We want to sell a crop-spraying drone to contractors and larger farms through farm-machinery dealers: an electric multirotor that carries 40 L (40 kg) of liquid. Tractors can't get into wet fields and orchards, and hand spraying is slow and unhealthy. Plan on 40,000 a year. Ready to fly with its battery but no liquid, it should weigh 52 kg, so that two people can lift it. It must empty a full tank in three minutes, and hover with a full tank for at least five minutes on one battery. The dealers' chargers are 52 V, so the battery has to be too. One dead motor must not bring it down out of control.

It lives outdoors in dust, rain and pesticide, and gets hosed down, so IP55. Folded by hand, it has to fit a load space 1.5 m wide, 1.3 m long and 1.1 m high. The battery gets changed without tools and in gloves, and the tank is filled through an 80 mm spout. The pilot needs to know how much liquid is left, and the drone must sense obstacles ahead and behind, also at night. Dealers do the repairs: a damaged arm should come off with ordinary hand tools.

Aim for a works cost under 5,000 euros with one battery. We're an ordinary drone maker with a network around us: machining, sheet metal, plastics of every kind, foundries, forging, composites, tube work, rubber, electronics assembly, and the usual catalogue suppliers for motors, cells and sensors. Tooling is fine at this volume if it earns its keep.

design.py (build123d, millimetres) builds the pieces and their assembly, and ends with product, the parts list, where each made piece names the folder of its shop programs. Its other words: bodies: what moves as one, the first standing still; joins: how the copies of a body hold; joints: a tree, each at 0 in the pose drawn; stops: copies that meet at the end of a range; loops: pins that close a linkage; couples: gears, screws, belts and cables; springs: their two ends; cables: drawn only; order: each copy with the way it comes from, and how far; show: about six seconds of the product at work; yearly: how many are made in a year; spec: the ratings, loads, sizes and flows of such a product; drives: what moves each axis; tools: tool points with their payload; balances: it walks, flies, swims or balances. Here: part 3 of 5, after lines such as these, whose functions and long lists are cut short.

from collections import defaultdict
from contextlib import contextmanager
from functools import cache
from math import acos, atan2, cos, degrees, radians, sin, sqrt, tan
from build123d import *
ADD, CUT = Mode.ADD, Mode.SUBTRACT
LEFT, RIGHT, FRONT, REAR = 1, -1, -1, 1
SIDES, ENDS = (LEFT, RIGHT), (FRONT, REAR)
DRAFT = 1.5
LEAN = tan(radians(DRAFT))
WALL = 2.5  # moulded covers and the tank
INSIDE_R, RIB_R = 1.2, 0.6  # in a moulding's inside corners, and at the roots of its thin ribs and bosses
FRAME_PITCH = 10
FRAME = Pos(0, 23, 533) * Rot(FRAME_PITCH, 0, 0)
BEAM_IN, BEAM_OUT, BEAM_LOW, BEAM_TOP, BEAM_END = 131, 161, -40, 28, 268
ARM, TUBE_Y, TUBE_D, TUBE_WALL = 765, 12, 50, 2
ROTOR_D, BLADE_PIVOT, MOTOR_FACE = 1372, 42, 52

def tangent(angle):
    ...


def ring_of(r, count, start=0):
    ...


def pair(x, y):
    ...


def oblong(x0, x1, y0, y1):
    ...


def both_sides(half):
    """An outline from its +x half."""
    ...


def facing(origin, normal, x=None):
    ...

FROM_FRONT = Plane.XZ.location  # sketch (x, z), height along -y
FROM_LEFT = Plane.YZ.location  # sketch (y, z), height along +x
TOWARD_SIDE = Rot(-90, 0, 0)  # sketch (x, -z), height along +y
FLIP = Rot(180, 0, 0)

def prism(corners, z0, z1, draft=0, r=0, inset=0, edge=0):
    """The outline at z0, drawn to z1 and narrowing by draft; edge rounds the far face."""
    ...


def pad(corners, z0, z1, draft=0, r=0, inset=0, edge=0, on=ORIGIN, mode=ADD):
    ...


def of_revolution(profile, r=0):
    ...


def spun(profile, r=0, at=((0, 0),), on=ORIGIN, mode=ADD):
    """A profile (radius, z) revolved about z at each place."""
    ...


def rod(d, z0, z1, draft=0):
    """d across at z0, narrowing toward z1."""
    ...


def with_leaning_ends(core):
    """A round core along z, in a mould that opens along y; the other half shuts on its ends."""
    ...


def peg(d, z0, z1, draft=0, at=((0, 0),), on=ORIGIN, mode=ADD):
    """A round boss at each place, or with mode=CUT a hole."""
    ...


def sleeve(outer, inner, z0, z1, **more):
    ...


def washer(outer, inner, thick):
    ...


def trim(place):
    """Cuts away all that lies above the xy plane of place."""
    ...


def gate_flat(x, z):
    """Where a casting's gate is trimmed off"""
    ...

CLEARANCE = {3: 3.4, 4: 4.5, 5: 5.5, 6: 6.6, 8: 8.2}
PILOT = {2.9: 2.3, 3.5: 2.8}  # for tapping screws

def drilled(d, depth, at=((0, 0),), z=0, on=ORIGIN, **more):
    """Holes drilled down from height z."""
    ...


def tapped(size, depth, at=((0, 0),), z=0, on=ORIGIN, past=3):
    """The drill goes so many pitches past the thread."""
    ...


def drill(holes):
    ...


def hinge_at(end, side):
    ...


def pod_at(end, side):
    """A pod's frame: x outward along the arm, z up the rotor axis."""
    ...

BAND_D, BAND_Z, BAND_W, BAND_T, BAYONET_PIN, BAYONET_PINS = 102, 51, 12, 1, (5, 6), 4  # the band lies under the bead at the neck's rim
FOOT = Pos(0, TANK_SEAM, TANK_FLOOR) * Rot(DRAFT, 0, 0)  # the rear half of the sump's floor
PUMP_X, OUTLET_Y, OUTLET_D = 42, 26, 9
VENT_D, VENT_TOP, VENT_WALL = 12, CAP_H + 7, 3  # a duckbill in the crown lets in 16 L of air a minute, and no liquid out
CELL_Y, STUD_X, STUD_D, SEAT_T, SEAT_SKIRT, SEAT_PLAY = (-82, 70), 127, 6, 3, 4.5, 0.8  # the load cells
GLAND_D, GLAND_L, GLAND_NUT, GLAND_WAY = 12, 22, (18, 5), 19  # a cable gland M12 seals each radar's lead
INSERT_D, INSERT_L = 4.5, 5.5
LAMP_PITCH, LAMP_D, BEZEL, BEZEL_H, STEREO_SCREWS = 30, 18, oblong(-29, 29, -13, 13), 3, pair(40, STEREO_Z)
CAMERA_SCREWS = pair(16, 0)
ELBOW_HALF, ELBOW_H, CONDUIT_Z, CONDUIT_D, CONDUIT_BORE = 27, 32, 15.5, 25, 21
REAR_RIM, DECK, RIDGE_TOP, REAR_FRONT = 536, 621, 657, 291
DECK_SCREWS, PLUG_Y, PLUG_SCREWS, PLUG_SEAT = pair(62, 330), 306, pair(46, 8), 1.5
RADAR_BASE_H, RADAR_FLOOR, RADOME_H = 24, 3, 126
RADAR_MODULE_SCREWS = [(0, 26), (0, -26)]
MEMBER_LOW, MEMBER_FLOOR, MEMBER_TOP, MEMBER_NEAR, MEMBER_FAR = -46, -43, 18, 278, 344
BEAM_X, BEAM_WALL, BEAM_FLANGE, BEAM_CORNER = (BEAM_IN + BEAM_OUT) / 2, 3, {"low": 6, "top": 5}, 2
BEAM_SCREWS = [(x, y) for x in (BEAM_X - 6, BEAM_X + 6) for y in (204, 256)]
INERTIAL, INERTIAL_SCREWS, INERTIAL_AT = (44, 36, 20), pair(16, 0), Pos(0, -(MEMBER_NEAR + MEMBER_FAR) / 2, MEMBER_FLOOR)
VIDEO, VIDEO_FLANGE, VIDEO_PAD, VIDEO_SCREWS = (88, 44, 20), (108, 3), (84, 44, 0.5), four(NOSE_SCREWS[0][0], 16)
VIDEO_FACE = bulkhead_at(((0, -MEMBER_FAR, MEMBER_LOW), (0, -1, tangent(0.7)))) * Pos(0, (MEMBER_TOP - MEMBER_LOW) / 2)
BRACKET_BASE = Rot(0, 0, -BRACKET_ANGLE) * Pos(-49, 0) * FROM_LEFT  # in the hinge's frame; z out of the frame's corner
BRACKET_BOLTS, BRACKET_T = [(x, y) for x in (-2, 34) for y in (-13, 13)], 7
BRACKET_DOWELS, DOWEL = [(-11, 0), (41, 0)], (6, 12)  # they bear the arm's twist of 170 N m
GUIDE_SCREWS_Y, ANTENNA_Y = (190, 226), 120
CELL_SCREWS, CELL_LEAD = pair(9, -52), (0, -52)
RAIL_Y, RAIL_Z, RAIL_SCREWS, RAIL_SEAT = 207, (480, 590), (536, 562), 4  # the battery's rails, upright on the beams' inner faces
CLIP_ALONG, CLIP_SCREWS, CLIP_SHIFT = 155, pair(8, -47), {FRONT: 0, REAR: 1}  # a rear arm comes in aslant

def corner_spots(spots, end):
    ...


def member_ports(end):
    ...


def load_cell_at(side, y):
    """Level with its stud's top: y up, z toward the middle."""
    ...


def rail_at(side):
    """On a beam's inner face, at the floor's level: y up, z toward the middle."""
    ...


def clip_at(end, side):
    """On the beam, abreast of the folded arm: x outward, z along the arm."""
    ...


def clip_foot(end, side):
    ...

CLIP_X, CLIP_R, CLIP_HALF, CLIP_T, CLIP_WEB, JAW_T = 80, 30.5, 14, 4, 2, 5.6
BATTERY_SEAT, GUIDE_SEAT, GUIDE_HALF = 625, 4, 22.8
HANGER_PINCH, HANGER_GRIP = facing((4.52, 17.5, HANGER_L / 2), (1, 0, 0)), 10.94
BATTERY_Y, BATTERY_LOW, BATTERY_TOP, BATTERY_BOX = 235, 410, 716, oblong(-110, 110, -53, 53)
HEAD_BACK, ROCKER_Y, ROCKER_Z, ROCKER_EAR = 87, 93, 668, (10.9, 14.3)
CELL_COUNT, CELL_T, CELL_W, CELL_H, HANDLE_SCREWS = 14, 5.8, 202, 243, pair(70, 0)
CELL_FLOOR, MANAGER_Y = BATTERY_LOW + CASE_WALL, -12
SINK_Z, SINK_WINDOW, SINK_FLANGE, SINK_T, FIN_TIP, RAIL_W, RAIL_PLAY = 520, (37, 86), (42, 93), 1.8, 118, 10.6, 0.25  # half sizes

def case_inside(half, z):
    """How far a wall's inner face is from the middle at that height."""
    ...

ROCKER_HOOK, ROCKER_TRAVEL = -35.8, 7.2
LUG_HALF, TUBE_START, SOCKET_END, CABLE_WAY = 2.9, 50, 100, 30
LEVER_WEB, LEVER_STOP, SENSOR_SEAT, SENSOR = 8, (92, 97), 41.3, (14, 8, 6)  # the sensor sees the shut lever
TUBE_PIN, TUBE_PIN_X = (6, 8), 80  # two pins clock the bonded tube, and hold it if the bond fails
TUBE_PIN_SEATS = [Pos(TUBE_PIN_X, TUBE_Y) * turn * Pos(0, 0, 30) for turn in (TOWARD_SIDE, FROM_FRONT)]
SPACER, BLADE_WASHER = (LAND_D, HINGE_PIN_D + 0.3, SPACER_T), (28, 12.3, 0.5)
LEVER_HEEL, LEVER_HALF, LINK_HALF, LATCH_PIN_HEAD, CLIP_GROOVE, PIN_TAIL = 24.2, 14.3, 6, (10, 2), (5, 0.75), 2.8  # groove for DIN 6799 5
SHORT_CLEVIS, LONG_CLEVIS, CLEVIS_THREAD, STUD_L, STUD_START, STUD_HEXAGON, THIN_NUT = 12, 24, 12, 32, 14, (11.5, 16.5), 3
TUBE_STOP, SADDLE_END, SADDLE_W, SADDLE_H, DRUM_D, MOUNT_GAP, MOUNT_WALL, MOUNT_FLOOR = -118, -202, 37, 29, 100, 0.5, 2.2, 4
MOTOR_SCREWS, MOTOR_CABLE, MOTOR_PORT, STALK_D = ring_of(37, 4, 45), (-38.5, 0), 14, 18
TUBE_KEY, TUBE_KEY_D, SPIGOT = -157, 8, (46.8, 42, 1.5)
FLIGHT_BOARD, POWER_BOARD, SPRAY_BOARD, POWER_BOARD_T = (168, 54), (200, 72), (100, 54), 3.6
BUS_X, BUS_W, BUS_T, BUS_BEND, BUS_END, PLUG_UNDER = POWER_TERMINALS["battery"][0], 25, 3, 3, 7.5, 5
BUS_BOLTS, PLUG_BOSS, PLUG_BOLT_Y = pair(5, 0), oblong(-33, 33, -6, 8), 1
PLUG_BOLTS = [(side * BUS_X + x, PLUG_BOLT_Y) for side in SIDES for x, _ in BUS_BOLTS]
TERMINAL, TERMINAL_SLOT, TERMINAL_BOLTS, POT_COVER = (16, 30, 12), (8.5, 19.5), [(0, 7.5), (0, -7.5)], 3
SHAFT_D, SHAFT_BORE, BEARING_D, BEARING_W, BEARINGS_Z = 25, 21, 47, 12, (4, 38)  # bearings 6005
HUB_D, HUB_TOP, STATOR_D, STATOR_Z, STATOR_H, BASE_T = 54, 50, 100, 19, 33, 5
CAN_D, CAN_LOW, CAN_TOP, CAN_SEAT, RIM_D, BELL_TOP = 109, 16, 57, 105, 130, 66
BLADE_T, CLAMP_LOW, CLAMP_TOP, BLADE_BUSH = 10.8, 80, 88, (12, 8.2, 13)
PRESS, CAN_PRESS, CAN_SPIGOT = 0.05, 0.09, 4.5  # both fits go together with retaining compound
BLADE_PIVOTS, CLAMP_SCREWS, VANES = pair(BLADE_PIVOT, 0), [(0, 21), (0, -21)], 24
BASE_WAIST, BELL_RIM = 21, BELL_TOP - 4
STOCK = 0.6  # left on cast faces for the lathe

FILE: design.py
SHAFT_HEAD, CIRCLIP = (29, 2), (23.9, 1.3, 1.2)  # DIN 471 25 x 1.2
SHAFT_LOW, SHAFT_TOP, BELL_HUB = 0.6, BELL_TOP + SHAFT_HEAD[1], 31
SHIM = (31, 25.1, 0.5)  # picked from 0.1 to 1 thick for each motor, to leave 0.05 of end float with the circlip in
HUB_END = HUB_TOP + SHIM[2]
BELL_HOLES = tapped(8, 13, BLADE_PIVOTS, BELL_TOP + 1) + tapped(5, 11, CLAMP_SCREWS, BELL_TOP)
BELL_HOLES += [hole for k in range(VANES) for hole in drilled(4, 4.5, [(0, CAN_TOP + 2.9)], CAN_D / 2, Rot(0, 0, (k + 0.5) * 360 / VANES) * FROM_LEFT)]  # air outlets


def make_motor_shaft():
    with BuildPart() as shaft:
        r, bore, groove = SHAFT_D / 2, SHAFT_BORE / 2, BEARINGS_Z[0]
        spun([(bore, SHAFT_LOW), (r - 0.5, SHAFT_LOW), (r, SHAFT_LOW + 0.5), (r, groove - CIRCLIP[1]), (CIRCLIP[0] / 2, groove - CIRCLIP[1]), (CIRCLIP[0] / 2, groove), (r, groove),
              (r, HUB_END), (r + PRESS / 2, HUB_END + 0.5), (r + PRESS / 2, BELL_TOP), (SHAFT_HEAD[0] / 2, BELL_TOP), (SHAFT_HEAD[0] / 2, SHAFT_TOP), (bore, SHAFT_TOP)])
    return shaft.part


def make_motor_bell(raw=False):
    with BuildPart() as bell:
        r, under, stock = RIM_D / 2, BELL_TOP - 3, STOCK * raw
        spun([(0, BELL_TOP), (r - 0.2, BELL_TOP), (r, BELL_RIM), (r - 2, BELL_RIM), (r - 2.2, under), (0, under)])
        gate_flat(r - 0.5, BELL_RIM)
        spun([(50.6, under), (CAN_D / 2 + 0.2, under), (CAN_D / 2, CAN_TOP), (CAN_SEAT / 2 + stock, CAN_TOP), (CAN_SEAT / 2 + stock * 0.75, CAN_TOP - CAN_SPIGOT), (51, CAN_TOP - CAN_SPIGOT)])
        peg(BELL_HUB + 1, under, HUB_END, 2)
        for k in range(VANES):
            pad(oblong(CAN_D / 2 - 1, r - 1, -1.1, 1.1), under, CAN_TOP + 0.2, 2, on=Rot(0, 0, k * 360 / VANES))
        for turn in (0, 90):
            pad(oblong(-52, 52, -2, 2), under, CAN_TOP + 1, 3, on=Rot(0, 0, turn))
        peg(15, under, CAN_TOP, 3, at=BLADE_PIVOTS)
        peg(12, under, CAN_TOP, 3, at=CLAMP_SCREWS)
        peg(BLADE_WASHER[0], BELL_TOP, BELL_TOP + 1, 10, at=BLADE_PIVOTS)
        peg(SHAFT_D - 1.2 * raw, HUB_END, BELL_TOP, 1.5 * raw, mode=CUT)
        if not raw:
            drill(BELL_HOLES)
    return bell.part


CLAMP_SEAT, CLAMP_BORE = 78, 20

def make_blade_clamp():
    with BuildPart() as clamp:
        bone = both_sides([(14, -28, 14), (28, -13, 10), (BLADE_PIVOT + 15, -15, 14), (BLADE_PIVOT + 15, 15, 14), (28, 13, 10), (14, 28, 14)])
        pad(bone, CLAMP_LOW, CLAMP_TOP - 3, 4)
        peg(20, CLAMP_LOW, CLAMP_TOP, 8, at=BLADE_PIVOTS)
        peg(38, CLAMP_LOW, CLAMP_TOP, 8)
        peg(39, CLAMP_LOW, BELL_TOP, 2)
        peg(13.5, CLAMP_LOW, BELL_TOP, 2, at=CLAMP_SCREWS)
        peg(31, BELL_TOP, CLAMP_TOP - 4, 2, mode=CUT)
        peg(CLAMP_BORE, CLAMP_TOP - 4, CLAMP_TOP, -1, mode=CUT)
        peg(9, CLAMP_SEAT, CLAMP_TOP, -2, at=CLAMP_SCREWS, mode=CUT)
        peg(CLEARANCE[5], CLAMP_SEAT, BELL_TOP, -1.5, at=CLAMP_SCREWS, mode=CUT)
        peg(CLEARANCE[8], CLAMP_LOW, CLAMP_TOP, -1.5, at=BLADE_PIVOTS, mode=CUT)
    return clamp.part


def make_hub_cap():
    with BuildPart() as cap:
        r = CLAMP_BORE / 2 + 0.25
        spun([(0, 2), (14, 1.6, 1), (14.2, 0), (r, 0), (r - 0.03, -3), (r - 0.6, -4), (r - 1.8, -4), (r - 2, 0), (0, 0)])
    return cap.part


# A blade swings on a steel bush that its bolt clamps between bell and clamp; a spring washer gives the friction that keeps it folded.
# Outward from the pivot: station, leading edge, trailing edge, pitch, thickness, thickness of the edges, rise
BLADE = [(6, 11.5, -11.5, 0, 6.2, 5.6, 0), (30, 14, -15, 0, 6.2, 5.6, 0), (62, 17, -24, 5, 6.2, 5.4, 0), (105, 23, -44, 16, 6.2, 4.4, 0), (165, 27, -59, 17, 6.2, 3, 1), (245, 27, -58, 14, 6.2, 1.6, 2),
         (340, 24, -49, 12, 6.2, 1, 4), (445, 19, -39, 10, 5.6, 0.9, 6), (500, 16, -33, 9, 4.9, 0.9, 7.5), (550, 13, -28, 8, 4.2, 0.9, 9), (600, 9, -24, 7.5, 3.4, 0.9, 10.5),
         (ROTOR_D / 2 - BLADE_PIVOT, 4, -20, 7, 2.6, 0.9, 12)]
EYE_D = 33
AEROFOIL = [(0, 0), (0.04, 0.68), (0.12, 0.96), (0.25, 1), (0.46, 0.64), (0.74, 0.15), (1, 0)]


def blade_line(station, share, hand):
    """Points along the chord: share 1 on the back, -1 on the face, 0 between them."""
    x, lead, trail, pitch, thick, edge, rise = station
    camber = pitch / 400 * (lead - trail)
    chord = [(lead + (trail - lead) * t, camber * 4 * t * (1 - t), edge + (thick - edge) * f) for t, f in AEROFOIL]
    return [Vector(x, hand * y, rise + y * tangent(pitch) + arch + share * t / 2) for y, arch, t in chord]


def blade_edge(back, face, way):
    return Edge.make_three_point_arc(back, (back + face) / 2 + Vector(0, way * 0.3 * (back - face).length, 0), face)


def chord_curve(points):
    return Edge.make_spline(points, parameters=[sqrt(t) for t, _ in AEROFOIL])


def blade(hand):
    sections = []
    for station in BLADE:
        back, face = blade_line(station, 1, hand), blade_line(station, -1, hand)
        sections.append(Wire([chord_curve(back), blade_edge(back[-1], face[-1], -hand), chord_curve(face), blade_edge(back[0], face[0], hand)]))
    with BuildPart() as made:
        add(Solid.make_loft(sections))
        r, rim = EYE_D / 2, BLADE_WASHER[0] / 2
        spun([(0, -BLADE_T / 2), (rim, -BLADE_T / 2), (r - 0.1, -2.9), (r, 0), (r - 0.1, 2.9), (rim, BLADE_T / 2), (0, BLADE_T / 2)])  # it flares into the neck
        trim(facing((0.1 - r, 0, 0), (-1, 0, 0)))  # where the gate is cut off
        peg(BLADE_BUSH[0] + 0.2, -BLADE_T, BLADE_T, mode=CUT)
        for way in (1, -1):
            spun([(8.8, way * BLADE_T / 2), (9, way * 1.6), (12.8, way * 1.6), (13, way * BLADE_T / 2)], mode=CUT)
    return made.part


def make_blade_ccw():
    return blade(1)


def make_blade_cw():
    return blade(-1)


def make_blade_washer():
    return washer(*BLADE_WASHER)


# Atomizer, in the pod's frame: a stalk through the lower motor carries a dog-leg bracket

STALK_TOP, STALK_LOW, STALK_BORE, STALK_HEAD = 14 - MOTOR_FACE, -196, 14, (20, 3)
SPRAY_X, SPRAY_Z, VALVE_Z, SHROUD_D, SHROUD_H = -60, -392, -226, 46, 62
DOG_LEG = [(6, -188), (6, -224), (-16, -228), (-20, -296), (-40, -328), (-78, -328), (-78, -305), (-36, -200), (-14, -188)]
DOG_LEG_SCREWS, DOG_LEG_HALF, DOG_LEG_GAP = [(-27, -208), (-30, -282), (-65, -303)], 15, 0.4
KEY_D, STALK_KEY, SHROUD_KEY = 5, -175, -338  # a peg in each half of the bracket keys the stalk, and another the shroud


def key_holes(d, z):
    return [hole for face in (FROM_FRONT, TOWARD_SIDE) for hole in drilled(KEY_D, 4, z=d / 2, on=Pos(0, 0, z) * face)]


STALK_HOLES = key_holes(STALK_D, STALK_KEY)


def make_atomizer_stalk():
    with BuildPart() as stalk:
        r, bore, top = STALK_D / 2, STALK_BORE / 2, STALK_TOP + STALK_HEAD[1]
        spun([(bore, STALK_LOW), (r - 0.5, STALK_LOW), (r, STALK_LOW + 0.5), (r, -MOTOR_FACE - 1), (r + PRESS / 2, -MOTOR_FACE), (r + PRESS / 2, STALK_TOP), (STALK_HEAD[0] / 2, STALK_TOP), (STALK_HEAD[0] / 2, top), (bore, top)])
        drill(STALK_HOLES)
    return stalk.part


SPRAY_GRIP = SHROUD_D / 2 - 0.9


def bracket_seats():
    """For the stalk and the valve's neck, and for the shroud."""
    r, top = STALK_D / 2, SPRAY_Z + SHROUD_H
    stalk = of_revolution([(0, -144), (r, -144), (r, -149), (13.3, -149.3), (13.3, -163.7), (r, -164), (r, -167), (11.5, -167.3), (11.5, -183.7), (r, -184), (r, -187), (14.4, -192),
                           (14.4, VALVE_Z + 3.3), (7, VALVE_Z + 3), (7, VALVE_Z - 2), (0, VALVE_Z - 2)])
    shroud = of_revolution([(0, -322), (SPRAY_GRIP - 0.7, -324.6), (SPRAY_GRIP, top), (SPRAY_GRIP + 19 * tangent(0.8), -349), (0, -349)])
    return [with_leaning_ends(stalk), Pos(SPRAY_X, 0) * with_leaning_ends(shroud)]


def atomizer_bracket(way):
    """way = 1: the half on -y, with the screw heads; -1: the other."""
    with BuildPart() as bracket:
        pad(DOG_LEG, 0, way * DOG_LEG_HALF, 4, r=6, edge=4, on=FROM_FRONT)
        spun([(0, -145.5), (16, -146), (16, -166), (14, -168), (14, -186), (17, -190), (17, VALVE_Z + 0.5), (0, VALVE_Z)])
        collar = of_revolution(oblong(15, 17, -166, -146))
        add([collar & FROM_FRONT * prism(oblong(x - 1.2, x + 1.2, -164.5, -147.5), 0, way * 18, DRAFT) for x in range(-12, 13, 4)])  # flutes
        spun([(13.5, -1.4), (15.2, -0.6), (15.2, 0.6), (13.5, 1.4)], at=[(0, 0, -173), (0, 0, -179)])
        spun([(0, -319), (SPRAY_GRIP + 3.3, -322, 3), (SPRAY_GRIP + 3.3, -346), (0, -347)], at=[(SPRAY_X, 0)])
        pad(DOG_LEG, 0, way * (DOG_LEG_HALF - WALL), 4, r=6, inset=WALL, edge=INSIDE_R, on=FROM_FRONT, mode=CUT)
        add(bracket_seats(), mode=CUT)
        peg(KEY_D - 0.1, way * 12.5, way * (STALK_BORE / 2 + 0.2), 0.6, at=[(0, STALK_KEY)], on=FROM_FRONT)
        peg(KEY_D - 0.1, way * (SPRAY_GRIP + 1), way * (SPRAY_GRIP - 1.7), 0.6, at=[(SPRAY_X, SHROUD_KEY)], on=FROM_FRONT)
        peg(9.6 if way > 0 else 7, way * (DOG_LEG_HALF - 1), 0, 1, at=DOG_LEG_SCREWS, on=FROM_FRONT)
        if way > 0:
            peg(6, 3, DOG_LEG_HALF, -1, at=DOG_LEG_SCREWS, on=FROM_FRONT, mode=CUT)
        peg(3.2 if way > 0 else PILOT[2.9], 0, 3 if way > 0 else -12, 0.6, at=DOG_LEG_SCREWS, on=FROM_FRONT, mode=CUT)
        trim(facing((0, -way * DOG_LEG_GAP, 0), (0, way, 0)))
    return bracket.part


def make_atomizer_bracket():
    return atomizer_bracket(1)


def make_atomizer_cover():
    return atomizer_bracket(-1)


SPRAY_MOTOR_SCREWS, NIPPLE_X, NIPPLE_H, DISC_R, DISC_TOP, DISC_HUB = [(0, 12.5), (0, -12.5)], 30, 30, 33.5, -7, -20
HOSE_D, HOSE_BORE, HOSE_GRIP, VALVE_L = 12, 8.5, 7, 66
HOSE_WAY = [(0, 0, VALVE_Z - VALVE_L + HOSE_GRIP), (0, 0, -312), (SPRAY_X + NIPPLE_X, 0, -342), (SPRAY_X + NIPPLE_X, 0, SPRAY_Z + NIPPLE_H - HOSE_GRIP)]
NIPPLE_D, NIPPLE_BORE, DISC_FLATS, DISC_SLOT = 9.2, 6.2, 6, 2.5  # two flats on the shaft drive the disc
SHROUD_R, MOTOR_DECK, WELL_R, RING_SCREWS = 41.5, 15, 7, ring_of(38, 3, 60)
DUCT_W, DUCT_H = 6.6, 5.5  # a channel, floored by the ring, runs from the nipple to a well round the shaft, so that the disc is fed at its middle
# The shroud is the motor's heat sink: gap filler takes its 36 W to the wall, and the rotor's wash and the liquid carry them off
SHROUD_BORE, SHROUD_TAPER, FILLER_TOP = (19.2, 20.35), 0.9, 50  # the bore's radius at the deck and at the rim
FILLER_PORTS = [face * Pos(0, 0, SHROUD_D / 2) * Rot(-0.87, 0, 0) * Pos(0, z - 3) for face in (Pos(0, 0, 3) * Rot(0, 0, turn) * FROM_FRONT for turn in (0, 180)) for z in (20, 40)]  # it is injected below until it shows above
SHROUD_HOLES = key_holes(SHROUD_D, SHROUD_KEY - SPRAY_Z) + drilled(NIPPLE_BORE, NIPPLE_H - DUCT_H + 1, [(NIPPLE_X, 0)], NIPPLE_H) + [hole for port in FILLER_PORTS for hole in tapped(3, 4.5, on=port, past=1)]


def make_atomizer_shroud(raw=False):
    with BuildPart() as shroud:
        r, under, half = SHROUD_D / 2, MOTOR_DECK - 3, DUCT_W / 2
        spun([(r - 2.4, 0), (SHROUD_R, 0), (SHROUD_R - 0.1, 3), (r, 3), (r - SHROUD_TAPER, SHROUD_H), (SHROUD_BORE[1], SHROUD_H), (SHROUD_BORE[0], MOTOR_DECK), (4.6, MOTOR_DECK), (4.3, under),
              (WELL_R - 0.55, under), (WELL_R, 0), (WELL_R + 2, 0), (WELL_R + 2.55, under), (r - 3, under)])
        gate_flat(0.5 - SHROUD_R, 0)
        pad(oblong(WELL_R - 0.6, r - 1.5, -half - 2.6, half + 2.6), under + 1, 0, 2.7)
        pad(oblong(r - 2, NIPPLE_X + half + 2.4, -half - 2.2, half + 2.2), 2, DUCT_H + 2.4, 2, r=2)
        peg(NIPPLE_D + 0.8, 3, NIPPLE_H, 1, at=[(NIPPLE_X, 0)])
        peg(NIPPLE_BORE - 0.6, NIPPLE_H, DUCT_H, 2, at=[(NIPPLE_X, 0)], mode=CUT)
        pad(oblong(0, NIPPLE_X + half + 0.4, -half, half), 0, DUCT_H, 4, r=2, mode=CUT)
        pad(oblong(0, r - 3, -half - 0.1, half + 0.1), 0, under, 2.7, mode=CUT)
        peg(CLEARANCE[3], under, MOTOR_DECK, -5, at=SPRAY_MOTOR_SCREWS, mode=CUT)
        peg(3.2, 0, 3, -5, at=RING_SCREWS, mode=CUT)
        if not raw:
            drill(SHROUD_HOLES)
    return shroud.part


def make_atomizer_gap_filler():
    with BuildPart() as filler:
        (low, high), r = SHROUD_BORE, SPRAY_MOTOR[0] / 2
        top = low + (high - low) * (FILLER_TOP - MOTOR_DECK) / (SHROUD_H - MOTOR_DECK)
        spun([(r, MOTOR_DECK), (low, MOTOR_DECK), (top, FILLER_TOP), (r, FILLER_TOP)])
        add([port * rod(3, 0, -5) for port in FILLER_PORTS], mode=CUT)
    return filler.part


def make_atomizer_ring():
    """Its standing teeth break up the film that the disc flings at them."""
    with BuildPart() as ring:
        spun([(WELL_R, 0), (SHROUD_R, 0), (SHROUD_R - 0.1, -2), (WELL_R + 0.1, -2)])
        for turn in range(0, 360, 10):
            if turn % 120 != 60:
                pad(oblong(DISC_R + 2, DISC_R + 5.5, -1, 1), -1, DISC_TOP - 2, 2, on=Rot(0, 0, turn))
        peg(6, -1, DISC_TOP - 1, 2, at=RING_SCREWS)
        peg(PILOT[2.9] + 0.1, 0, DISC_TOP - 1, 0.6, at=RING_SCREWS, mode=CUT)
    return ring.part


DISC_HOLES = drilled(5, 12, z=DISC_TOP - DISC_SLOT)


def make_atomizer_disc(raw=False):
    with BuildPart() as disc:
        spun([(2.2, DISC_TOP), (DISC_R, DISC_TOP), (DISC_R - 0.2, DISC_TOP - 2), (9, DISC_TOP - 2.5, 3), (5, DISC_HUB), (2, DISC_HUB)])
        for k in range(18):  # ribs bring 8 L a minute up to speed with 0.19 N m
            pad(oblong(11, DISC_R - 0.5, -0.8, 0.8), DISC_TOP - 0.5, DISC_TOP + 3.5, 2, on=Rot(0, 0, 20 * k))
        pad(oblong(-4.1, 4.1, -DISC_FLATS / 2 - 0.05, DISC_FLATS / 2 + 0.05), DISC_TOP - DISC_SLOT, DISC_TOP, -1, r=0.5, mode=CUT)
        if not raw:
            drill(DISC_HOLES)
    return disc.part


# Magnet-drive pumps, z toward the inlet from the can's flange. At 12000 rpm each gives about 2.5 bar, which sends 8 L a minute to its atomizer.
# The spindle is seated in the can and in the volute's spider, where a ceramic washer takes the thrust

PUMP_Y, PUMP_DROP, PUMP_D, PUMP_EARS, EAR_D = 95, 52, 56, ring_of(31, 4, 45), 8.5
CAN_FLANGE, CAN_FLOOR, LANTERN_LOW, VOLUTE_H, INLET_H, SPINDLE_D = -3, -20, -36, 9.5, 24, 4
PUMP_MOTOR_SCREWS, PUMP_LUGS, LUG_Y, LUG_Z, FOOT_T = pair(12.5, 0), 31, 26, -22, 3
METER_Y, METER_SCREWS = 128, pair(26, 140)
OUTLET_Z, OUTLET_R, OUTLET_L, SHAFT_FLAT = 6.2, 30, 13, 2
SPIGOT_D, SPIGOT_L, STRAINER_EARS, STRAINER_TOP, STRAINER_BARB = 13, 22, pair(16, 0), -14, 27  # a bowl strainer hangs under each outlet


def pump_at(side):
    return FOOT * Pos(side * PUMP_X, PUMP_Y, -PUMP_DROP) * FROM_FRONT


def make_tank_foot():
    with BuildPart() as foot:
        pad(oblong(-80, 80, 12, 150), 0, -FOOT_T, 2, r=10)
        for x in (-60, 0, 60):
            pad(oblong(x - 1.2, x + 1.2, 40, 146), -1, -12, 1)
        peg(SPIGOT_D, -1, -SPIGOT_L, 0.6, at=pair(PUMP_X, OUTLET_Y))
        peg(OUTLET_D, 0, -SPIGOT_L, 0.6, at=pair(PUMP_X, OUTLET_Y), mode=CUT)
        ears = [(side * PUMP_X + x, OUTLET_Y) for side in SIDES for x, _ in STRAINER_EARS]
        peg(8, -1, STRAINER_TOP, 1, at=ears)
        peg(PILOT[3.5], STRAINER_TOP, -FOOT_T, 0.6, at=ears, mode=CUT)
        posts = [(side * PUMP_X + way * PUMP_LUGS, PUMP_Y - LUG_Z) for side in SIDES for way in (1, -1)]
        peg(8.4, -1, LUG_Y - PUMP_DROP, 1, at=posts)
        peg(PILOT[3.5], LUG_Y - PUMP_DROP, -FOOT_T, 0.6, at=posts, mode=CUT)
        peg(CLEARANCE[4], 0, -FOOT_T, at=METER_SCREWS, mode=CUT)
    return foot.part


LUG_SEAT = facing((0, LUG_Y - 3, LUG_Z), (0, -1, 0), (1, 0, 0))
LANTERN_HOLES = drilled(3.8, 4, pair(PUMP_LUGS, 0), on=LUG_SEAT)


def make_pump_lantern(raw=False):
    with BuildPart() as lantern:
        peg(50, CAN_FLANGE, LANTERN_LOW, 0.6)
        peg(PUMP_D, CAN_FLANGE, CAN_FLANGE - 3, 2)
        peg(EAR_D, CAN_FLANGE, CAN_FLANGE - 10, 1, at=PUMP_EARS)
        pad(oblong(-PUMP_LUGS - 5, PUMP_LUGS + 5, LUG_Y - 3.2, LUG_Y + 0.2), CAN_FLANGE, LUG_Z - 7, 0.6)
        spun([(0, CAN_FLANGE), (22.5, CAN_FLANGE), (22.2, LANTERN_LOW + 3, INSIDE_R), (0, LANTERN_LOW + 3)], mode=CUT)
        peg(PILOT[2.9] + 0.1, CAN_FLANGE, CAN_FLANGE - 10, 0.6, at=PUMP_EARS, mode=CUT)
        peg(12, LANTERN_LOW, LANTERN_LOW + 3, mode=CUT)
        peg(CLEARANCE[3], LANTERN_LOW, LANTERN_LOW + 3, at=PUMP_MOTOR_SCREWS, mode=CUT)
        if not raw:
            drill(LANTERN_HOLES)
    return lantern.part


DRIVE_MAGNET, IMPELLER_MAGNET, MAGNET_Z, CUP_RIM, IMPELLER_DISC = (37, 29, 13), (22, 12, 13), -18, -5, 3


def make_drive_cup():
    with BuildPart() as cup:
        r = DRIVE_MAGNET[0] / 2
        spun([(2.48, -31), (5, -31), (5.1, -27, INSIDE_R), (r + 2, -27, INSIDE_R + WALL), (r + 2.3, CUP_RIM), (r + 0.2, CUP_RIM), (r + 0.05, MAGNET_Z), (r - 1, MAGNET_Z),
              (r - 1.1, -24.5, INSIDE_R), (2.48, -24.5)])
        pad(oblong(SHAFT_FLAT, 3, -2, 2), -31, -24.5)
    return cup.part


def make_pump_can():
    with BuildPart() as can:
        spun([(0, CAN_FLOOR - 3.5), (3.5, CAN_FLOOR - 3.5), (5, CAN_FLOOR - 2), (13.3, CAN_FLOOR - 2, 2.6), (13.6, CAN_FLANGE, 1), (PUMP_D / 2, CAN_FLANGE), (PUMP_D / 2 + 0.1, 0), (12, 0), (11.7, CAN_FLOOR, 1),
              (4.2, CAN_FLOOR), (4, CAN_FLOOR + 1.7), (SPINDLE_D / 2 - 0.02, CAN_FLOOR + 1.7), (SPINDLE_D / 2 - 0.02, CAN_FLOOR - 2), (0, CAN_FLOOR - 2)])
        peg(EAR_D, 0, CAN_FLANGE, 2, at=PUMP_EARS)
        peg(3.2, 0, CAN_FLANGE, at=PUMP_EARS, mode=CUT)
    return can.part


IMPELLER_EYE, THRUST_WASHER, SPIDER_LOW, SPIDER_TOP, INLET_R = 1, (8, 4.1, 1), 2.3, 7.2, 4.3
IMPELLER_HOLES = drilled(SPINDLE_D + 0.1, 22, z=IMPELLER_EYE)


def make_impeller(raw=False):
    with BuildPart() as impeller:
        r = IMPELLER_MAGNET[1] / 2
        spun([(1.8, IMPELLER_EYE), (4.4, IMPELLER_EYE), (4.6, IMPELLER_DISC), (20, IMPELLER_DISC), (19.9, 0.6), (r + 1.1, 0.6), (r + 1, MAGNET_Z + IMPELLER_MAGNET[2]), (r - 0.02, MAGNET_Z + IMPELLER_MAGNET[2]), (r - 0.18, MAGNET_Z), (1.5, MAGNET_Z)])
        for k in range(6):  # backswept vanes
            pad([(6.6, 0), (14, -2, 12), (18.4, -6.4), (19, -4.6), (14.6, -0.3, 13), (6.6, 1.8)], 2.5, VOLUTE_H - 0.7, 1, on=Rot(0, 0, 60 * k))
        if not raw:
            drill(IMPELLER_HOLES)
    return impeller.part


VOLUTE_PORT = facing((OUTLET_R, 0, OUTLET_Z), (1, 0, 0))


def volute_outlet():
    return VOLUTE_PORT * rod(NIPPLE_BORE + 0.2, OUTLET_L, -10, 0.55)


def volute_inlet():
    """The inlet's bore, down to the spider's back."""
    return of_revolution([(0, SPIDER_TOP), (3.5, SPIDER_TOP), (INLET_R, VOLUTE_H), (INLET_R + 0.2, INLET_H), (0, INLET_H)])


def make_volute():
    with BuildPart() as volute:
        top = VOLUTE_H + WALL
        spun([(21.3, 0), (PUMP_D / 2 + 0.1, 0), (PUMP_D / 2, 4), (24.6, 5), (24.3, top, 2), (6.5, top), (6.3, INLET_H), (0, INLET_H), (0, VOLUTE_H), (21, VOLUTE_H)])
        peg(7, SPIDER_TOP, SPIDER_LOW, 1)
        for k in range(3):
            pad(oblong(2.6, 6, -0.85, 0.85), VOLUTE_H + 0.5, IMPELLER_DISC + 1, 1, on=Rot(0, 0, 60 + 120 * k))
        add(volute_inlet(), mode=CUT)
        peg(SPINDLE_D + 0.1, SPIDER_LOW, SPIDER_TOP - 1, 0.6, mode=CUT)
        peg(EAR_D, 0, 4, 2, at=PUMP_EARS)
        pad(oblong(22.5, OUTLET_R + 0.1, -5.6, 5.6), 0, top - 0.3, 1)
        peg(NIPPLE_D + 0.2, -1, OUTLET_L, 0.55, on=VOLUTE_PORT)
        add(volute_outlet(), mode=CUT)
        spun([(22.7, 0), (25.5, 0), (25.4, 1.5), (22.8, 1.5)], mode=CUT)  # groove for the O-ring 46 x 2
        peg(3.2, 0, 4, at=PUMP_EARS, mode=CUT)
    return volute.part


# Bought parts

def turned(profile, r=0):
    with BuildPart() as part:
        spun(profile, r)
    return part.part


CAP_HEADS = {3: (5.5, 3, 2.5), 4: (7, 4, 3), 5: (8.5, 5, 4), 6: (10, 6, 5)}  # across, high, key
BUTTON_HEADS = {3: (5.7, 1.65, 2), 4: (7.6, 2.2, 2.5), 6: (10.5, 3.3, 4), 8: (14, 4.4, 5)}
PAN_HEADS = {2.9: (5.5, 2.4), 3.5: (6.6, 2.9)}
LARGE_WASHER = (9, 3.2, 0.8)
NUTS = {4: (7, 3.2, 5), 5: (8, 4.7, 6.2)}  # across flats, hexagon, whole


def shank(d, length):
    return [(0, -length), (0.39 * d, -length), (d / 2, 0.11 * d - length), (d / 2, 0)]


def make_cap_screw(d, length):
    across, high, key = CAP_HEADS[d]
    with BuildPart() as screw:
        spun([*shank(d, length), (across / 2, 0), (across / 2, 0.9 * high), (0.45 * across, high), (0, high)])
        pad(ring_of(key / sqrt(3), 6), 0.45 * high, high, mode=CUT)
    return screw.part


def make_hexagon_screw(d, length):
    with BuildPart() as screw:
        spun([*shank(d, length), (0, 0)])
        pad(ring_of(1.6 * d / sqrt(3), 6), 0, 0.7 * d)
    return screw.part


def make_button_screw(d, length):
    across, high, key = BUTTON_HEADS[d]
    with BuildPart() as screw:
        spun([*shank(d, length), (across / 2, 0), (across / 2, 0.15 * high), (0.45 * across, 0.4 * high), (0.22 * across, high), (0, high)])
        pad(ring_of(key / sqrt(3), 6), 0.4 * high, high, mode=CUT)
    return screw.part


def make_tapping_screw(d, length):
    across, high = PAN_HEADS[d]
    with BuildPart() as screw:
        spun([(0, -length), (0.1 * d, -length), (d / 2, 0.8 * d - length), (d / 2, 0), (across / 2, 0), (across / 2, 0.55 * high), (0.33 * across, high), (0, high)])
        for turn in (0, 90):
            pad(oblong(-0.45 * d, 0.45 * d, -0.35, 0.35), high / 2, high, on=Rot(0, 0, turn), mode=CUT)
    return screw.part


def make_lock_nut(d):
    flats, hexagon, whole = NUTS[d]
    with BuildPart() as nut:
        pad(ring_of(flats / sqrt(3), 6), 0, hexagon)
        peg(0.93 * flats, hexagon, whole, 15)
        peg(d, 0, whole, mode=CUT)
    return nut.part


def make_thin_nut():
    with BuildPart() as nut:
        pad(ring_of(10 / sqrt(3), 6), 0, THIN_NUT)
        peg(6, 0, THIN_NUT, mode=CUT)
    return nut.part


def make_dowel(d, length):
    return turned([(0, 0), (d / 2 - 0.4, 0), (d / 2, 0.4), (d / 2, length - 0.4), (d / 2 - 0.4, length), (0, length)])


def make_e_clip():
    with BuildPart() as clip:
        sleeve(11, CLIP_GROOVE[0], 0, 0.7)
        pad([(0, -2.05), (3, -2.05), (6, -2.8), (6, 2.8), (3, 2.05), (0, 2.05)], 0, 0.7, mode=CUT)
    return clip.part


def make_circlip():
    with BuildPart() as clip:
        sleeve(30, CIRCLIP[0], 0, CIRCLIP[2])
        pad(oblong(12.5, 16.4, -5, 5), 0, CIRCLIP[2], r=1.5)
        pad(oblong(10, 17, -1, 1), 0, CIRCLIP[2], mode=CUT)
        peg(2, 0, CIRCLIP[2], at=[(14.3, 3), (14.3, -3)], mode=CUT)
    return clip.part


def make_o_ring():
    with BuildPart() as ring:
        Torus(24, 1)
    return ring.part


def make_threaded_insert():
    r = (INSERT_D + PRESS) / 2
    return turned([(1.5, 0), (r, 0), (r, -WALL), (3.6, -WALL), (3.6, -INSERT_L), (1.5, -INSERT_L)])


def make_cable_bush():
    r = MOTOR_PORT / 2
    return turned([(5.6, -MOUNT_FLOOR), (r - 0.4, -MOUNT_FLOOR), (r - 0.4, 0), (r + 0.1, 0), (r + 0.4, BASE_T), (r + 0.9, BASE_T), (r + 0.9, BASE_T + 1.5), (5.6, BASE_T + 1.5)])


BLADE_SPRING, BLADE_SPRING_H = (24, 13, 0.6), 1.5  # pressed from 2.2 to 1.2 high it gives 140 N, and 0.5 N m of friction


def make_blade_spring():
    outer, inner, thick = BLADE_SPRING
    bow = outer ** 2 / (8 * (BLADE_SPRING_H - thick))
    with BuildPart() as spring:
        sleeve(outer, inner, -1, 3)
        sleeve(2 * bow, 2 * (bow - thick), -outer, outer, on=Pos(0, 0, bow) * FROM_FRONT, mode=Mode.INTERSECT)
    return spring.part


def make_stalk_bush():
    with BuildPart() as bush:
        sleeve(STALK_BORE, STALK_BORE - 1, -8, 0)
        sleeve(STALK_HEAD[0] - 2, STALK_BORE - 1, 0, 1)
    return bush.part


def make_port_grommet(d):
    r = d / 2
    return turned([(r - 1, 1), (r + 1, 1), (r + 1, 0), (r + 0.1, 0), (r + 0.1, -6), (r - 1, -6)])


def make_root_grommet():
    r = CABLE_WAY / 2
    return turned([(12, 2), (18, 2), (18, 0), (r + 0.1, 0), (r + 0.35, -7), (r + 0.8, -7.4), (r, -9), (12, -9)])


def make_cable_gland():
    with BuildPart() as gland:
        r = GLAND_D / 2
        spun([(3.25, -8), (r, -8), (r, 5.5), (8.4, 5.5), (8.4, 16, 6), (r, GLAND_L), (3.25, GLAND_L)])
        pad(ring_of(15 / sqrt(3), 6), 0, 3.5)
        peg(6.5, 0, 3.5, mode=CUT)
    return gland.part


def make_gland_nut():
    with BuildPart() as nut:
        pad(ring_of(GLAND_NUT[0] / sqrt(3), 6), 0, GLAND_NUT[1])
        peg(GLAND_D, 0, GLAND_NUT[1], mode=CUT)
    return nut.part


def make_atomizer_hose():
    with BuildPart() as hose:
        with BuildLine() as path:
            FilletPolyline(HOSE_WAY, radius=3 * HOSE_D)
        with BuildSketch(Plane(HOSE_WAY[0])):
            Circle(HOSE_D / 2)
            Circle(HOSE_BORE / 2, mode=CUT)
        sweep(path=path.wire())
    return hose.part


def make_hose_clamp():
    with BuildPart() as clamp:
        sleeve(HOSE_D + 1.3, HOSE_D - 0.3, 0, HOSE_GRIP - 1)
        for turn in (-20, 20):  # its ears
            pad(oblong(HOSE_D / 2 + 0.2, HOSE_D / 2 + 6, -0.4, 0.4), 0, HOSE_GRIP - 1, on=Rot(0, 0, turn))
    return clamp.part


def make_vent_valve():
    r = VENT_D / 2
    return turned([(r - 1.2, 1.2), (r + 2, 1.2), (r + 2, 0), (r + 0.1, 0), (r + 0.1, -VENT_WALL), (r + 0.7, -VENT_WALL), (r - 0.3, -5), (1, -15), (0, -15), (0, -14.4), (r - 1.2, -4.6)])


def make_stator():
    """Laminations with 24 wound teeth."""
    with BuildPart() as stator:
        sleeve(STATOR_D, HUB_D + 0.04, STATOR_Z, STATOR_Z + STATOR_H)
        spun(oblong(33, 47.5, STATOR_Z - 4, STATOR_Z + STATOR_H + 3.5), r=3)
        add([Rot(0, 0, 15 * k) * prism(oblong(34, 51, -0.8, 0.8), STATOR_Z - 5, STATOR_Z + STATOR_H + 5) for k in range(24)], mode=CUT)
    return stator.part


def make_magnet_can():
    r = CAN_D / 2
    return turned([(CAN_SEAT / 2, CAN_LOW), (r, CAN_LOW), (r, CAN_TOP - 1.2), (RIM_D / 2 - 1, CAN_TOP - 1.2), (RIM_D / 2 - 1, CAN_TOP), ((CAN_SEAT - CAN_PRESS) / 2, CAN_TOP),
                   ((CAN_SEAT - CAN_PRESS) / 2, STATOR_Z + STATOR_H), (STATOR_D / 2 + 0.5, STATOR_Z + STATOR_H), (STATOR_D / 2 + 0.5, STATOR_Z), (CAN_SEAT / 2, STATOR_Z)])


TUBE_L = ARM + TUBE_STOP - TUBE_START
SPRAY_MOTOR, PUMP_MOTOR = (38, 48), (42, 40)


def tube_at(end, side):
    return pod_at(end, side) * Pos(TUBE_START - ARM, 0) * FROM_LEFT


def make_arm_tube(end):
    """Drilled for the motor mounts' pegs, and for the root's pins on either side of the drone."""
    with BuildPart() as tube:
        sleeve(TUBE_D, TUBE_D - 2 * TUBE_WALL, 0, TUBE_L)
        peg(TUBE_KEY_D, -TUBE_D, TUBE_D, at=[(0, TUBE_L + TUBE_KEY - TUBE_STOP)], on=FROM_FRONT, mode=CUT)
        for side in SIDES:
            peg(TUBE_PIN[0] + 0.1, 0, -2 * TUBE_D, on=tube_at(end, side).inverse() * hinge_at(end, side) * TUBE_PIN_SEATS[0], mode=CUT)
    return tube.part


def make_small_motor(size, screws):
    """Its face at z = 0, its body below."""
    with BuildPart() as motor:
        spun([(0, -size[1]), (size[0] / 2, -size[1], 2), (size[0] / 2, 0, 1), (4, 0), (4, 3 - size[1]), (0, 3 - size[1])])
        peg(3, 0, -6, at=screws, mode=CUT)
    return motor.part


def make_spray_motor_shaft():
    flats, end = MOTOR_DECK - DISC_TOP, MOTOR_DECK - DISC_HUB + 7
    with BuildPart() as shaft:
        spun([(0, 3.2 - SPRAY_MOTOR[1]), (3.95, 3.2 - SPRAY_MOTOR[1]), (3.95, flats + DISC_SLOT), (2.5, flats + DISC_SLOT), (2.5, end), (0, end)])
        for way in (1, -1):
            pad(oblong(-5, 5, way * DISC_FLATS / 2, way * 5), flats, end, mode=CUT)
    return shaft.part


def make_pump_motor_shaft():
    with BuildPart() as shaft:
        spun([(0, 3.2 - PUMP_MOTOR[1]), (3.95, 3.2 - PUMP_MOTOR[1]), (3.95, 5), (2.5, 5), (2.5, 11.5), (0, 11.5)])
        pad(oblong(SHAFT_FLAT, 3, -3, 3), 5, 12, mode=CUT)
    return shaft.part


def make_valve():
    with BuildPart() as valve:
        spun([(0, 12), (3.5, 12), (3.5, 6), (9, 6), (9, 3.2), (7, 3.2), (7, -2), (10, -2), (10, -52), (4.4, -54), (4.4, -VALVE_L), (0, -VALVE_L)])
        pad(oblong(-13, 6, -13, 13), -22, -50, r=3)
        peg(20, -15, 15, on=Pos(-3, 0, -36) * FROM_FRONT)
        peg(5, 12, -VALVE_L, mode=CUT)
    return valve.part


def make_conduit():
    r, waves = CONDUIT_D / 2, [(CONDUIT_D / 2 - 1.3 * (k % 2), 2 + 1.6 * k) for k in range(17)]
    return turned([(CONDUIT_BORE / 2, -3), (r, -3), *waves, (CONDUIT_BORE / 2, waves[-1][1])])


def make_radar_module():
    with BuildPart() as module:
        pad(oblong(-14, 14, -33, 33), 0, 2, r=3)
        pad(oblong(-38, 38, -13, 13), 2, 122, r=3)
        peg(3.2, 0, 2, at=RADAR_MODULE_SCREWS, mode=CUT)
    return module.part


def make_gnss_antenna():
    return turned([(0, 8), (2, 8), (2, 0), (19.5, 0), (18, 37, 3), (0, 37)])


def make_radio_antenna():
    with BuildPart() as antenna:
        spun([(0, -6), (3, -6), (3, 0), (8, 0), (8, 22, 2), (0, 22)])
        spun([(0, 0), (6, 0), (4.5, 250, 3), (0, 250)], on=Pos(0, 0, 17) * Rot(-FRAME_PITCH, 0, 0))
    return antenna.part


CELL_SEAT = 4.5


def make_load_cell():
    """An S-beam: only its foot touches the frame."""
    with BuildPart() as cell:
        pad(oblong(-14, 14, -60, -6), 1, 8)
        pad(oblong(-14, 14, -60, -44), 0, 1)
        peg(STUD_D, -7, 0, on=Pos(0, 0, BEAM_IN - STUD_X) * TOWARD_SIDE)
        for way, y in ((1, -14), (-1, -40)):
            pad(oblong(-8 * way, 15 * way, y - 1, y + 1), 0, 8, mode=CUT)
        peg(11, 0, 8, at=pair(4, -27), mode=CUT)
        peg(CLEARANCE[3], 0, 8, at=CELL_SCREWS, mode=CUT)
        peg(6, CELL_SEAT, 8, at=CELL_SCREWS, mode=CUT)
    return cell.part


def make_sealed_box(size, screws, z0, z1):
    with BuildPart() as box:
        add(make_block(*size, 4))
        peg(3, z0, z1, at=screws, mode=CUT)
    return box.part


def make_video_computer():
    with BuildPart() as box:
        (length, thick), half, high = VIDEO_FLANGE, VIDEO[1] / 2, VIDEO[2]
        add(make_block(length, VIDEO[1], thick, 3))
        add(make_block(*VIDEO, 3))
        add([prism(oblong(6 * k - 0.8, 6 * k + 0.8, -half, half), high, high + 8) for k in range(-4, 5)])
        pad(oblong(-VIDEO_PAD[0] / 2, VIDEO_PAD[0] / 2, -half, half), 0, VIDEO_PAD[2], mode=CUT)
        peg(CLEARANCE[3], 0, thick, at=VIDEO_SCREWS, mode=CUT)
    return box.part


def make_stereo_camera():
    with BuildPart() as bar:
        pad(oblong(-66, 66, -9, 9), 0, 15, r=6, edge=2)
        pad(oblong(-38, 38, 0, 14), 2, 11)
        peg(13, 15, 19, 10, at=pair(57, 0))
        peg(3, 0, 8, at=[(x, 0) for x, _ in STEREO_SCREWS], mode=CUT)
    return bar.part


CAMERA_AXIS = 30


def make_camera_yoke():
    with BuildPart() as yoke:
        pad(oblong(-26, 26, -13, 13), 0, 8, r=3)
        for x in (-26, 17):
            pad(oblong(-12, 12, 2, CAMERA_AXIS + 12), x, x + 9, r=5, on=FROM_LEFT)
        peg(6, -22, 22, at=[(0, CAMERA_AXIS)], on=FROM_LEFT, mode=CUT)
        peg(3, 0, 7, at=CAMERA_SCREWS, mode=CUT)
    return yoke.part


def make_camera_head():
    """It looks along +y."""
    with BuildPart() as head:
        pad(oblong(-13, 13, -13, 13), -16.8, 16.8, r=6, on=FROM_LEFT)
        peg(5.9, -21.8, 21.8, on=FROM_LEFT)
        spun([(0, 12), (10, 12), (10, 18), (7.5, 18), (7, 17), (0, 18)], on=TOWARD_SIDE)
    return head.part


PLUG_H, PLUG_BLADES = BATTERY_SEAT - DECK, [-27.5 + 5 * k for k in range(12)]  # five for each pole, and between them two for data

def make_battery_plug():
    with BuildPart() as plug:
        pad(oblong(-52, 52, -11, 34), 0, PLUG_H, r=5)
        pad(PLUG_BOSS, -PLUG_UNDER, 0, r=2)
        bar, y = ROCKER_Z + ROCKER_HOOK + 0.8 - DECK, BATTERY_Y + ROCKER_Y - PLUG_Y  # the keeper
        pad(both_sides([(7, bar, 0.5), (7, 1), (10, 1), (10, bar + 3, 2)]), -y - 1, 2 - y, on=FROM_FRONT)
        peg(3.2, 0, PLUG_H, at=PLUG_SCREWS, mode=CUT)
        peg(6.2, PLUG_SEAT, PLUG_H, at=PLUG_SCREWS, mode=CUT)
        peg(5, -PLUG_UNDER, PLUG_H - 1, at=PLUG_BOLTS, mode=CUT)
    return plug.part


def make_battery_terminal():
    with BuildPart() as terminal:
        (wide, long, high), (x, y) = TERMINAL, TERMINAL_SLOT
        pad(oblong(-wide / 2, wide / 2, -long / 2, long / 2), 0, -high)
        pad(oblong(0.15 - x / 2, x / 2 - 0.15, 0.15 - y / 2, y / 2 - 0.15), 0, POWER_BOARD_T + 1, r=x / 2 - 0.2)
        peg(5, -high, -2, at=TERMINAL_BOLTS, mode=CUT)
    return terminal.part


def make_plug_blades():
    with BuildPart() as blades:
        pad(oblong(-38, 38, -5, 5), 0, 1, r=2)
        add([prism(oblong(x - 0.8, x + 0.8, -4.5, 4.5), 1, 13) for x in PLUG_BLADES])
        spun([(0, 1), (2.5, 1), (2.5, 14), (0.6, 19), (0, 19)], at=pair(34, 0))
    return blades.part


def make_battery_socket():
    with BuildPart() as socket:
        pad(oblong(-44, 44, -11, 11), 3, 30, r=2)
        add([prism(oblong(x - 0.8, x + 0.8, -5.5, 5.5), 3, 14) for x in PLUG_BLADES], mode=CUT)
        peg(6.6, 3, 20, at=pair(34, 0), mode=CUT)
    return socket.part


def make_cell_pad():
    """As the case squeezes it; it leaves the stack 8 per cent to swell."""
    with BuildPart() as foam:
        stack, half, (low, high) = CELL_COUNT * CELL_T / 2, BATTERY_BOX[2][1], (CELL_FLOOR + 2, BATTERY_SEAT)
        pad([(stack, low), (case_inside(half, low), low), (case_inside(half, high), high), (stack, high)], 3 - CELL_W / 2, CELL_W / 2 - 3, on=FROM_LEFT)
    return foam.part


def make_cell_gap_filler():
    with BuildPart() as filler:
        stack, half, (low, high) = CELL_COUNT * CELL_T / 2, BATTERY_BOX[1][0] - SINK_T, (SINK_Z + way * (SINK_FLANGE[1] - 3) for way in (-1, 1))
        pad([(CELL_W / 2, low), (case_inside(half, low), low), (case_inside(half, high), high), (CELL_W / 2, high)], -stack, stack, on=FROM_FRONT)
    return filler.part


def make_block(x, y, high, r=1):
    with BuildPart() as block:
        pad(oblong(-x / 2, x / 2, -y / 2, y / 2), 0, high, r=r)
    return block.part


def make_strainer():  # its bowl, mesh and shut-off are drawn as one hollow
    with BuildPart() as strainer:
        top, r = STRAINER_TOP, SPIGOT_D / 2
        spun([(0, top), (10.5, top), (10.5, -38), (16, -43), (16, -62), (17.5, -62), (17.5, -72), (15, -74), (14, -104, 5), (0, -104)])
        pad(oblong(-21, 21, -5, 5), top, top - 3, r=4)
        add([Rot(0, 0, 45 * k) * prism(oblong(13, 17, -1, 1), -72, -98) for k in range(8)])
        peg(SPIGOT_D - 0.4, 10, STRAINER_BARB, on=Pos(0, 0, -PUMP_DROP) * TOWARD_SIDE)
        spun([(0, top), (r + 0.05, top), (r - 0.05, -SPIGOT_L), (4.5, -SPIGOT_L), (4.5, -40), (13.5, -46), (12, -101), (0, -101)], mode=CUT)
        peg(OUTLET_D, 0, STRAINER_BARB, on=Pos(0, 0, -PUMP_DROP) * TOWARD_SIDE, mode=CUT)
        peg(3.8, top, top - 3, at=STRAINER_EARS, mode=CUT)
    return strainer.part


def make_filler_band():
    with BuildPart() as band:
        sleeve(BAND_D + 2 * BAND_T, BAND_D, -BAND_W / 2, BAND_W / 2)
        pad(oblong(BAND_D / 2 + 0.3, BAND_D / 2 + 3.6, -4, 4), -BAND_W / 2, BAND_W / 2 - 3.6, on=Rot(0, 0, 45))  # its crimped ear
    return band.part


def make_bayonet_pin():
    d, length = BAYONET_PIN
    return turned([(0, 0), (d / 2 + 0.7, 0), (d / 2 + 0.7, 0.8), (d / 2, 0.8), (d / 2, length - 0.4), (d / 2 - 0.4, length), (0, length)])


def make_flow_meter():
    with BuildPart() as meter:
        pad(oblong(-36, 36, -18, 18), 0, 30, r=4, edge=2)
        peg(9, -48, 48, at=[(-6, 16)], on=FROM_LEFT)
        peg(7, -30, 0, at=pair(20, 16), on=FROM_FRONT)
        peg(4, 0, 7, at=[(x, y - METER_Y) for x, y in METER_SCREWS], mode=CUT)
    return meter.part


# Where each copy stands, which link it moves with, and the order in which it is put in. Machine screws without a lock nut have a nylon locking patch.

places, bodies, joints, joins, loops, couples, drives, springs, stops, order = defaultdict(list), defaultdict(list, frame=[]), [], [], [], [], [], [], [], []
benches, bought_screws = [order], {}
UP, DOWN, HAND = Vector(0, 0, 1), Vector(0, 0, -1), {LEFT: "left", RIGHT: "right"}


def way(place, x=0, y=0, z=0):
    return ((place * Pos(x, y, z)).position - place.position).normalized()


def point(place, *at):
    return [round(v, 3) for v in (place * Pos(*at)).position]


def listed(vector):
    return [round(v, 6) for v in vector]


def copy_of(piece, place, body):
    places[piece].append(place)
    bodies[body].append(name := f"{piece}-{len(places[piece])}")
    return name


def route(by, travel, how):
    return how if "path" in how else {"from": listed(by), "travel": travel, **how}


def put(piece, *spots, body="frame", by=None, travel=60, join=None, **how):
    """One step: copies of a piece come along "by", or else down their own z; join = (copy, kind) fixes them to it."""
    names = [copy_of(piece, spot, body) for spot in spots]
    benches[-1].append({"put": names, **route(by or way(spots[0], z=1), travel, how)} if benches[-1] else {"put": names})
    joins.extend([name, *join] for name in names if join)
    return names[0] if len(names) == 1 else names


def poured(piece, place, onto, body="frame"):
    """A compound that is poured in and cures on a copy."""
    name = copy_of(piece, place, body)
    benches[-1].append({"put": [name], "in_place": "poured"})
    joins.append([name, onto, "glue"])


def put_unit(fixed, moving, by, travel=60):
    """The fixed and the moving part of one bought unit, each (piece, place, body)."""
    names = [copy_of(*fixed), copy_of(*moving)]
    benches[-1].append({"put": names, "from": listed(by), "travel": travel})
    return names


@contextmanager
def aside(group, by=None, travel=60, **how):
    """What is put in this block is built on the bench first, and then fitted as one."""
    benches.append([])
    yield
    steps = benches.pop()
    benches[-1] += [{"group": group, "steps": steps}, {"put": ["@" + group], **route(by, travel, how)}]


def screws(size, on, at=((0, 0),), z=0, body="frame"):
    """Screws whose heads bear at height z: "M4x12" is a cap screw, "B6x12" a button head, "H5x40" a hexagon head, "T3.5x13" a tapping screw."""
    kind, standard = {"M": ("Screw M", "ISO4762 M"), "B": ("Button screw M", "ISO7380 M"), "H": ("Hexagon screw M", "ISO4017 M"), "T": ("Tapping screw ", "TAPPING ")}[size[0]]
    bought_screws[kind + size[1:]] = standard + size[1:]
    return put(kind + size[1:], *(on * Pos(*spot) * Pos(0, 0, z) for spot in at), body=body, travel=float(size.split("x")[1]) + 3)


def washered(size, on, at, z, body="frame"):
    """M3 screws on large washers, which bear on something soft at height z."""
    put("Large washer", *(on * Pos(*spot, z) for spot in at), body=body, travel=25)
    screws(size, on, at, z + LARGE_WASHER[2], body)


def hinge(name, on, place, **more):
    joints.append({"name": name, "type": "hinge", "on": on, "moves": name, "at": point(place), "axis": listed(way(place, z=1)), **more})


def upright(place):
    return place if way(place, z=1).Z > 0 else place * FLIP


def corner(end, side):
    return f"{'front' if end == FRONT else 'rear'} {HAND[side]}"


CORNERS = [(end, side) for end in ENDS for side in (LEFT, RIGHT)]


def fit_radar(place, group, by):
    with aside(group, by, 40):
        base = put("Radar base", place)
        put("Cable gland", place * FLIP, travel=12)
        put("Gland nut", place * Pos(0, 0, RADAR_FLOOR), travel=30)
        put("Radar module", place * Pos(0, 0, 13))
        screws("T2.9x9.5", place, RADAR_MODULE_SCREWS, 15)
        put("Radome", place * Pos(0, 0, RADAR_BASE_H), travel=130, join=(base, "glue"))


def fit_port_grommets(end):
    for port in member_ports(end):
        put(f"Port grommet {port['d']}", FRAME * port["mouth"], travel=7, join=(members[end], "press"))


def fit_frame():
    members[REAR] = put("Rear member", FRAME)
    fit_port_grommets(REAR)
    for side in SIDES:
        beam = FRAME * Pos(side * BEAM_X, 0)
        with aside(HAND[side] + " side", way(FRAME, z=1), 130):
            put(HAND[side].capitalize() + " beam", beam)
            for y in CELL_Y:
                load_cells[side].append(put("Load cell", load_cell_at(side, y), travel=30))
                screws("M3x8", load_cell_at(side, y), CELL_SCREWS, CELL_SEAT)
            for end in ENDS:
                stow_clips[end, side] = put("Stow clip", clip_at(end, side), by=Vector(side, 0, 0))
                washered("M3x8", clip_foot(end, side), CLIP_SCREWS, CLIP_T)
            put("Battery guide", beam)
            screws("M4x10", beam, [(0, y) for y in GUIDE_SCREWS_Y], BEAM_TOP + GUIDE_SEAT)
            put("Battery rail", rail_at(side), travel=20)
            screws("M4x8", rail_at(side), [(0, z) for z in RAIL_SCREWS], RAIL_SEAT)
            put("Radio antenna", beam * Pos(0, ANTENNA_Y, BEAM_LOW) * FLIP)
    with aside("front of the frame", way(FRAME, z=-1), 90):
        members[FRONT] = put("Front member", FRAME)
        fit_port_grommets(FRONT)
    for end in ENDS:
        screws("M5x12", FRAME * FLIP, corner_spots(BEAM_SCREWS, -end), -MEMBER_LOW)
    put("Inertial unit", FRAME * INERTIAL_AT, travel=90)
    screws("M3x8", FRAME * INERTIAL_AT * FLIP, INERTIAL_SCREWS, MEMBER_FLOOR - MEMBER_LOW)
    put("Video thermal pad", FRAME * VIDEO_FACE, travel=10, join=(members[FRONT], "glue"))
    put("Video computer", FRAME * VIDEO_FACE, travel=30)
    screws("M3x8", FRAME * VIDEO_FACE, VIDEO_SCREWS, VIDEO_FLANGE[1])


def latch_sensor_at(end, side):
    """On the arm's root, under the lever's lower flange."""
    at, drop = hinge_at(end, side), 13
    low = -1 if way(at, z=1).Z > 0 else 1
    return at * Pos(83, SENSOR_SEAT + 0.32 - drop * LEAN, low * drop) * Rot(-90 + low * DRAFT, 0, 0)


def fit_brackets(end):
    for side in SIDES:
        base = hinge_at(end, side) * BRACKET_BASE
        put("Bracket dowel", *(base * Pos(*spot, -DOWEL[1] / 2) for spot in BRACKET_DOWELS), travel=12, join=(members[end], "press"))
        put("Hinge bracket", hinge_at(end, side), by=way(base, z=1), travel=130)
        screws("M6x16", base, BRACKET_BOLTS, BRACKET_T)


def fit_hanger(place, bar):
    put("Radar hanger", place, travel=150, join=(bar, "clamp"))
    screws("M4x20", place * HANGER_PINCH)
    put("Lock nut M4", place * HANGER_PINCH * FLIP * Pos(0, 0, HANGER_GRIP), travel=12)
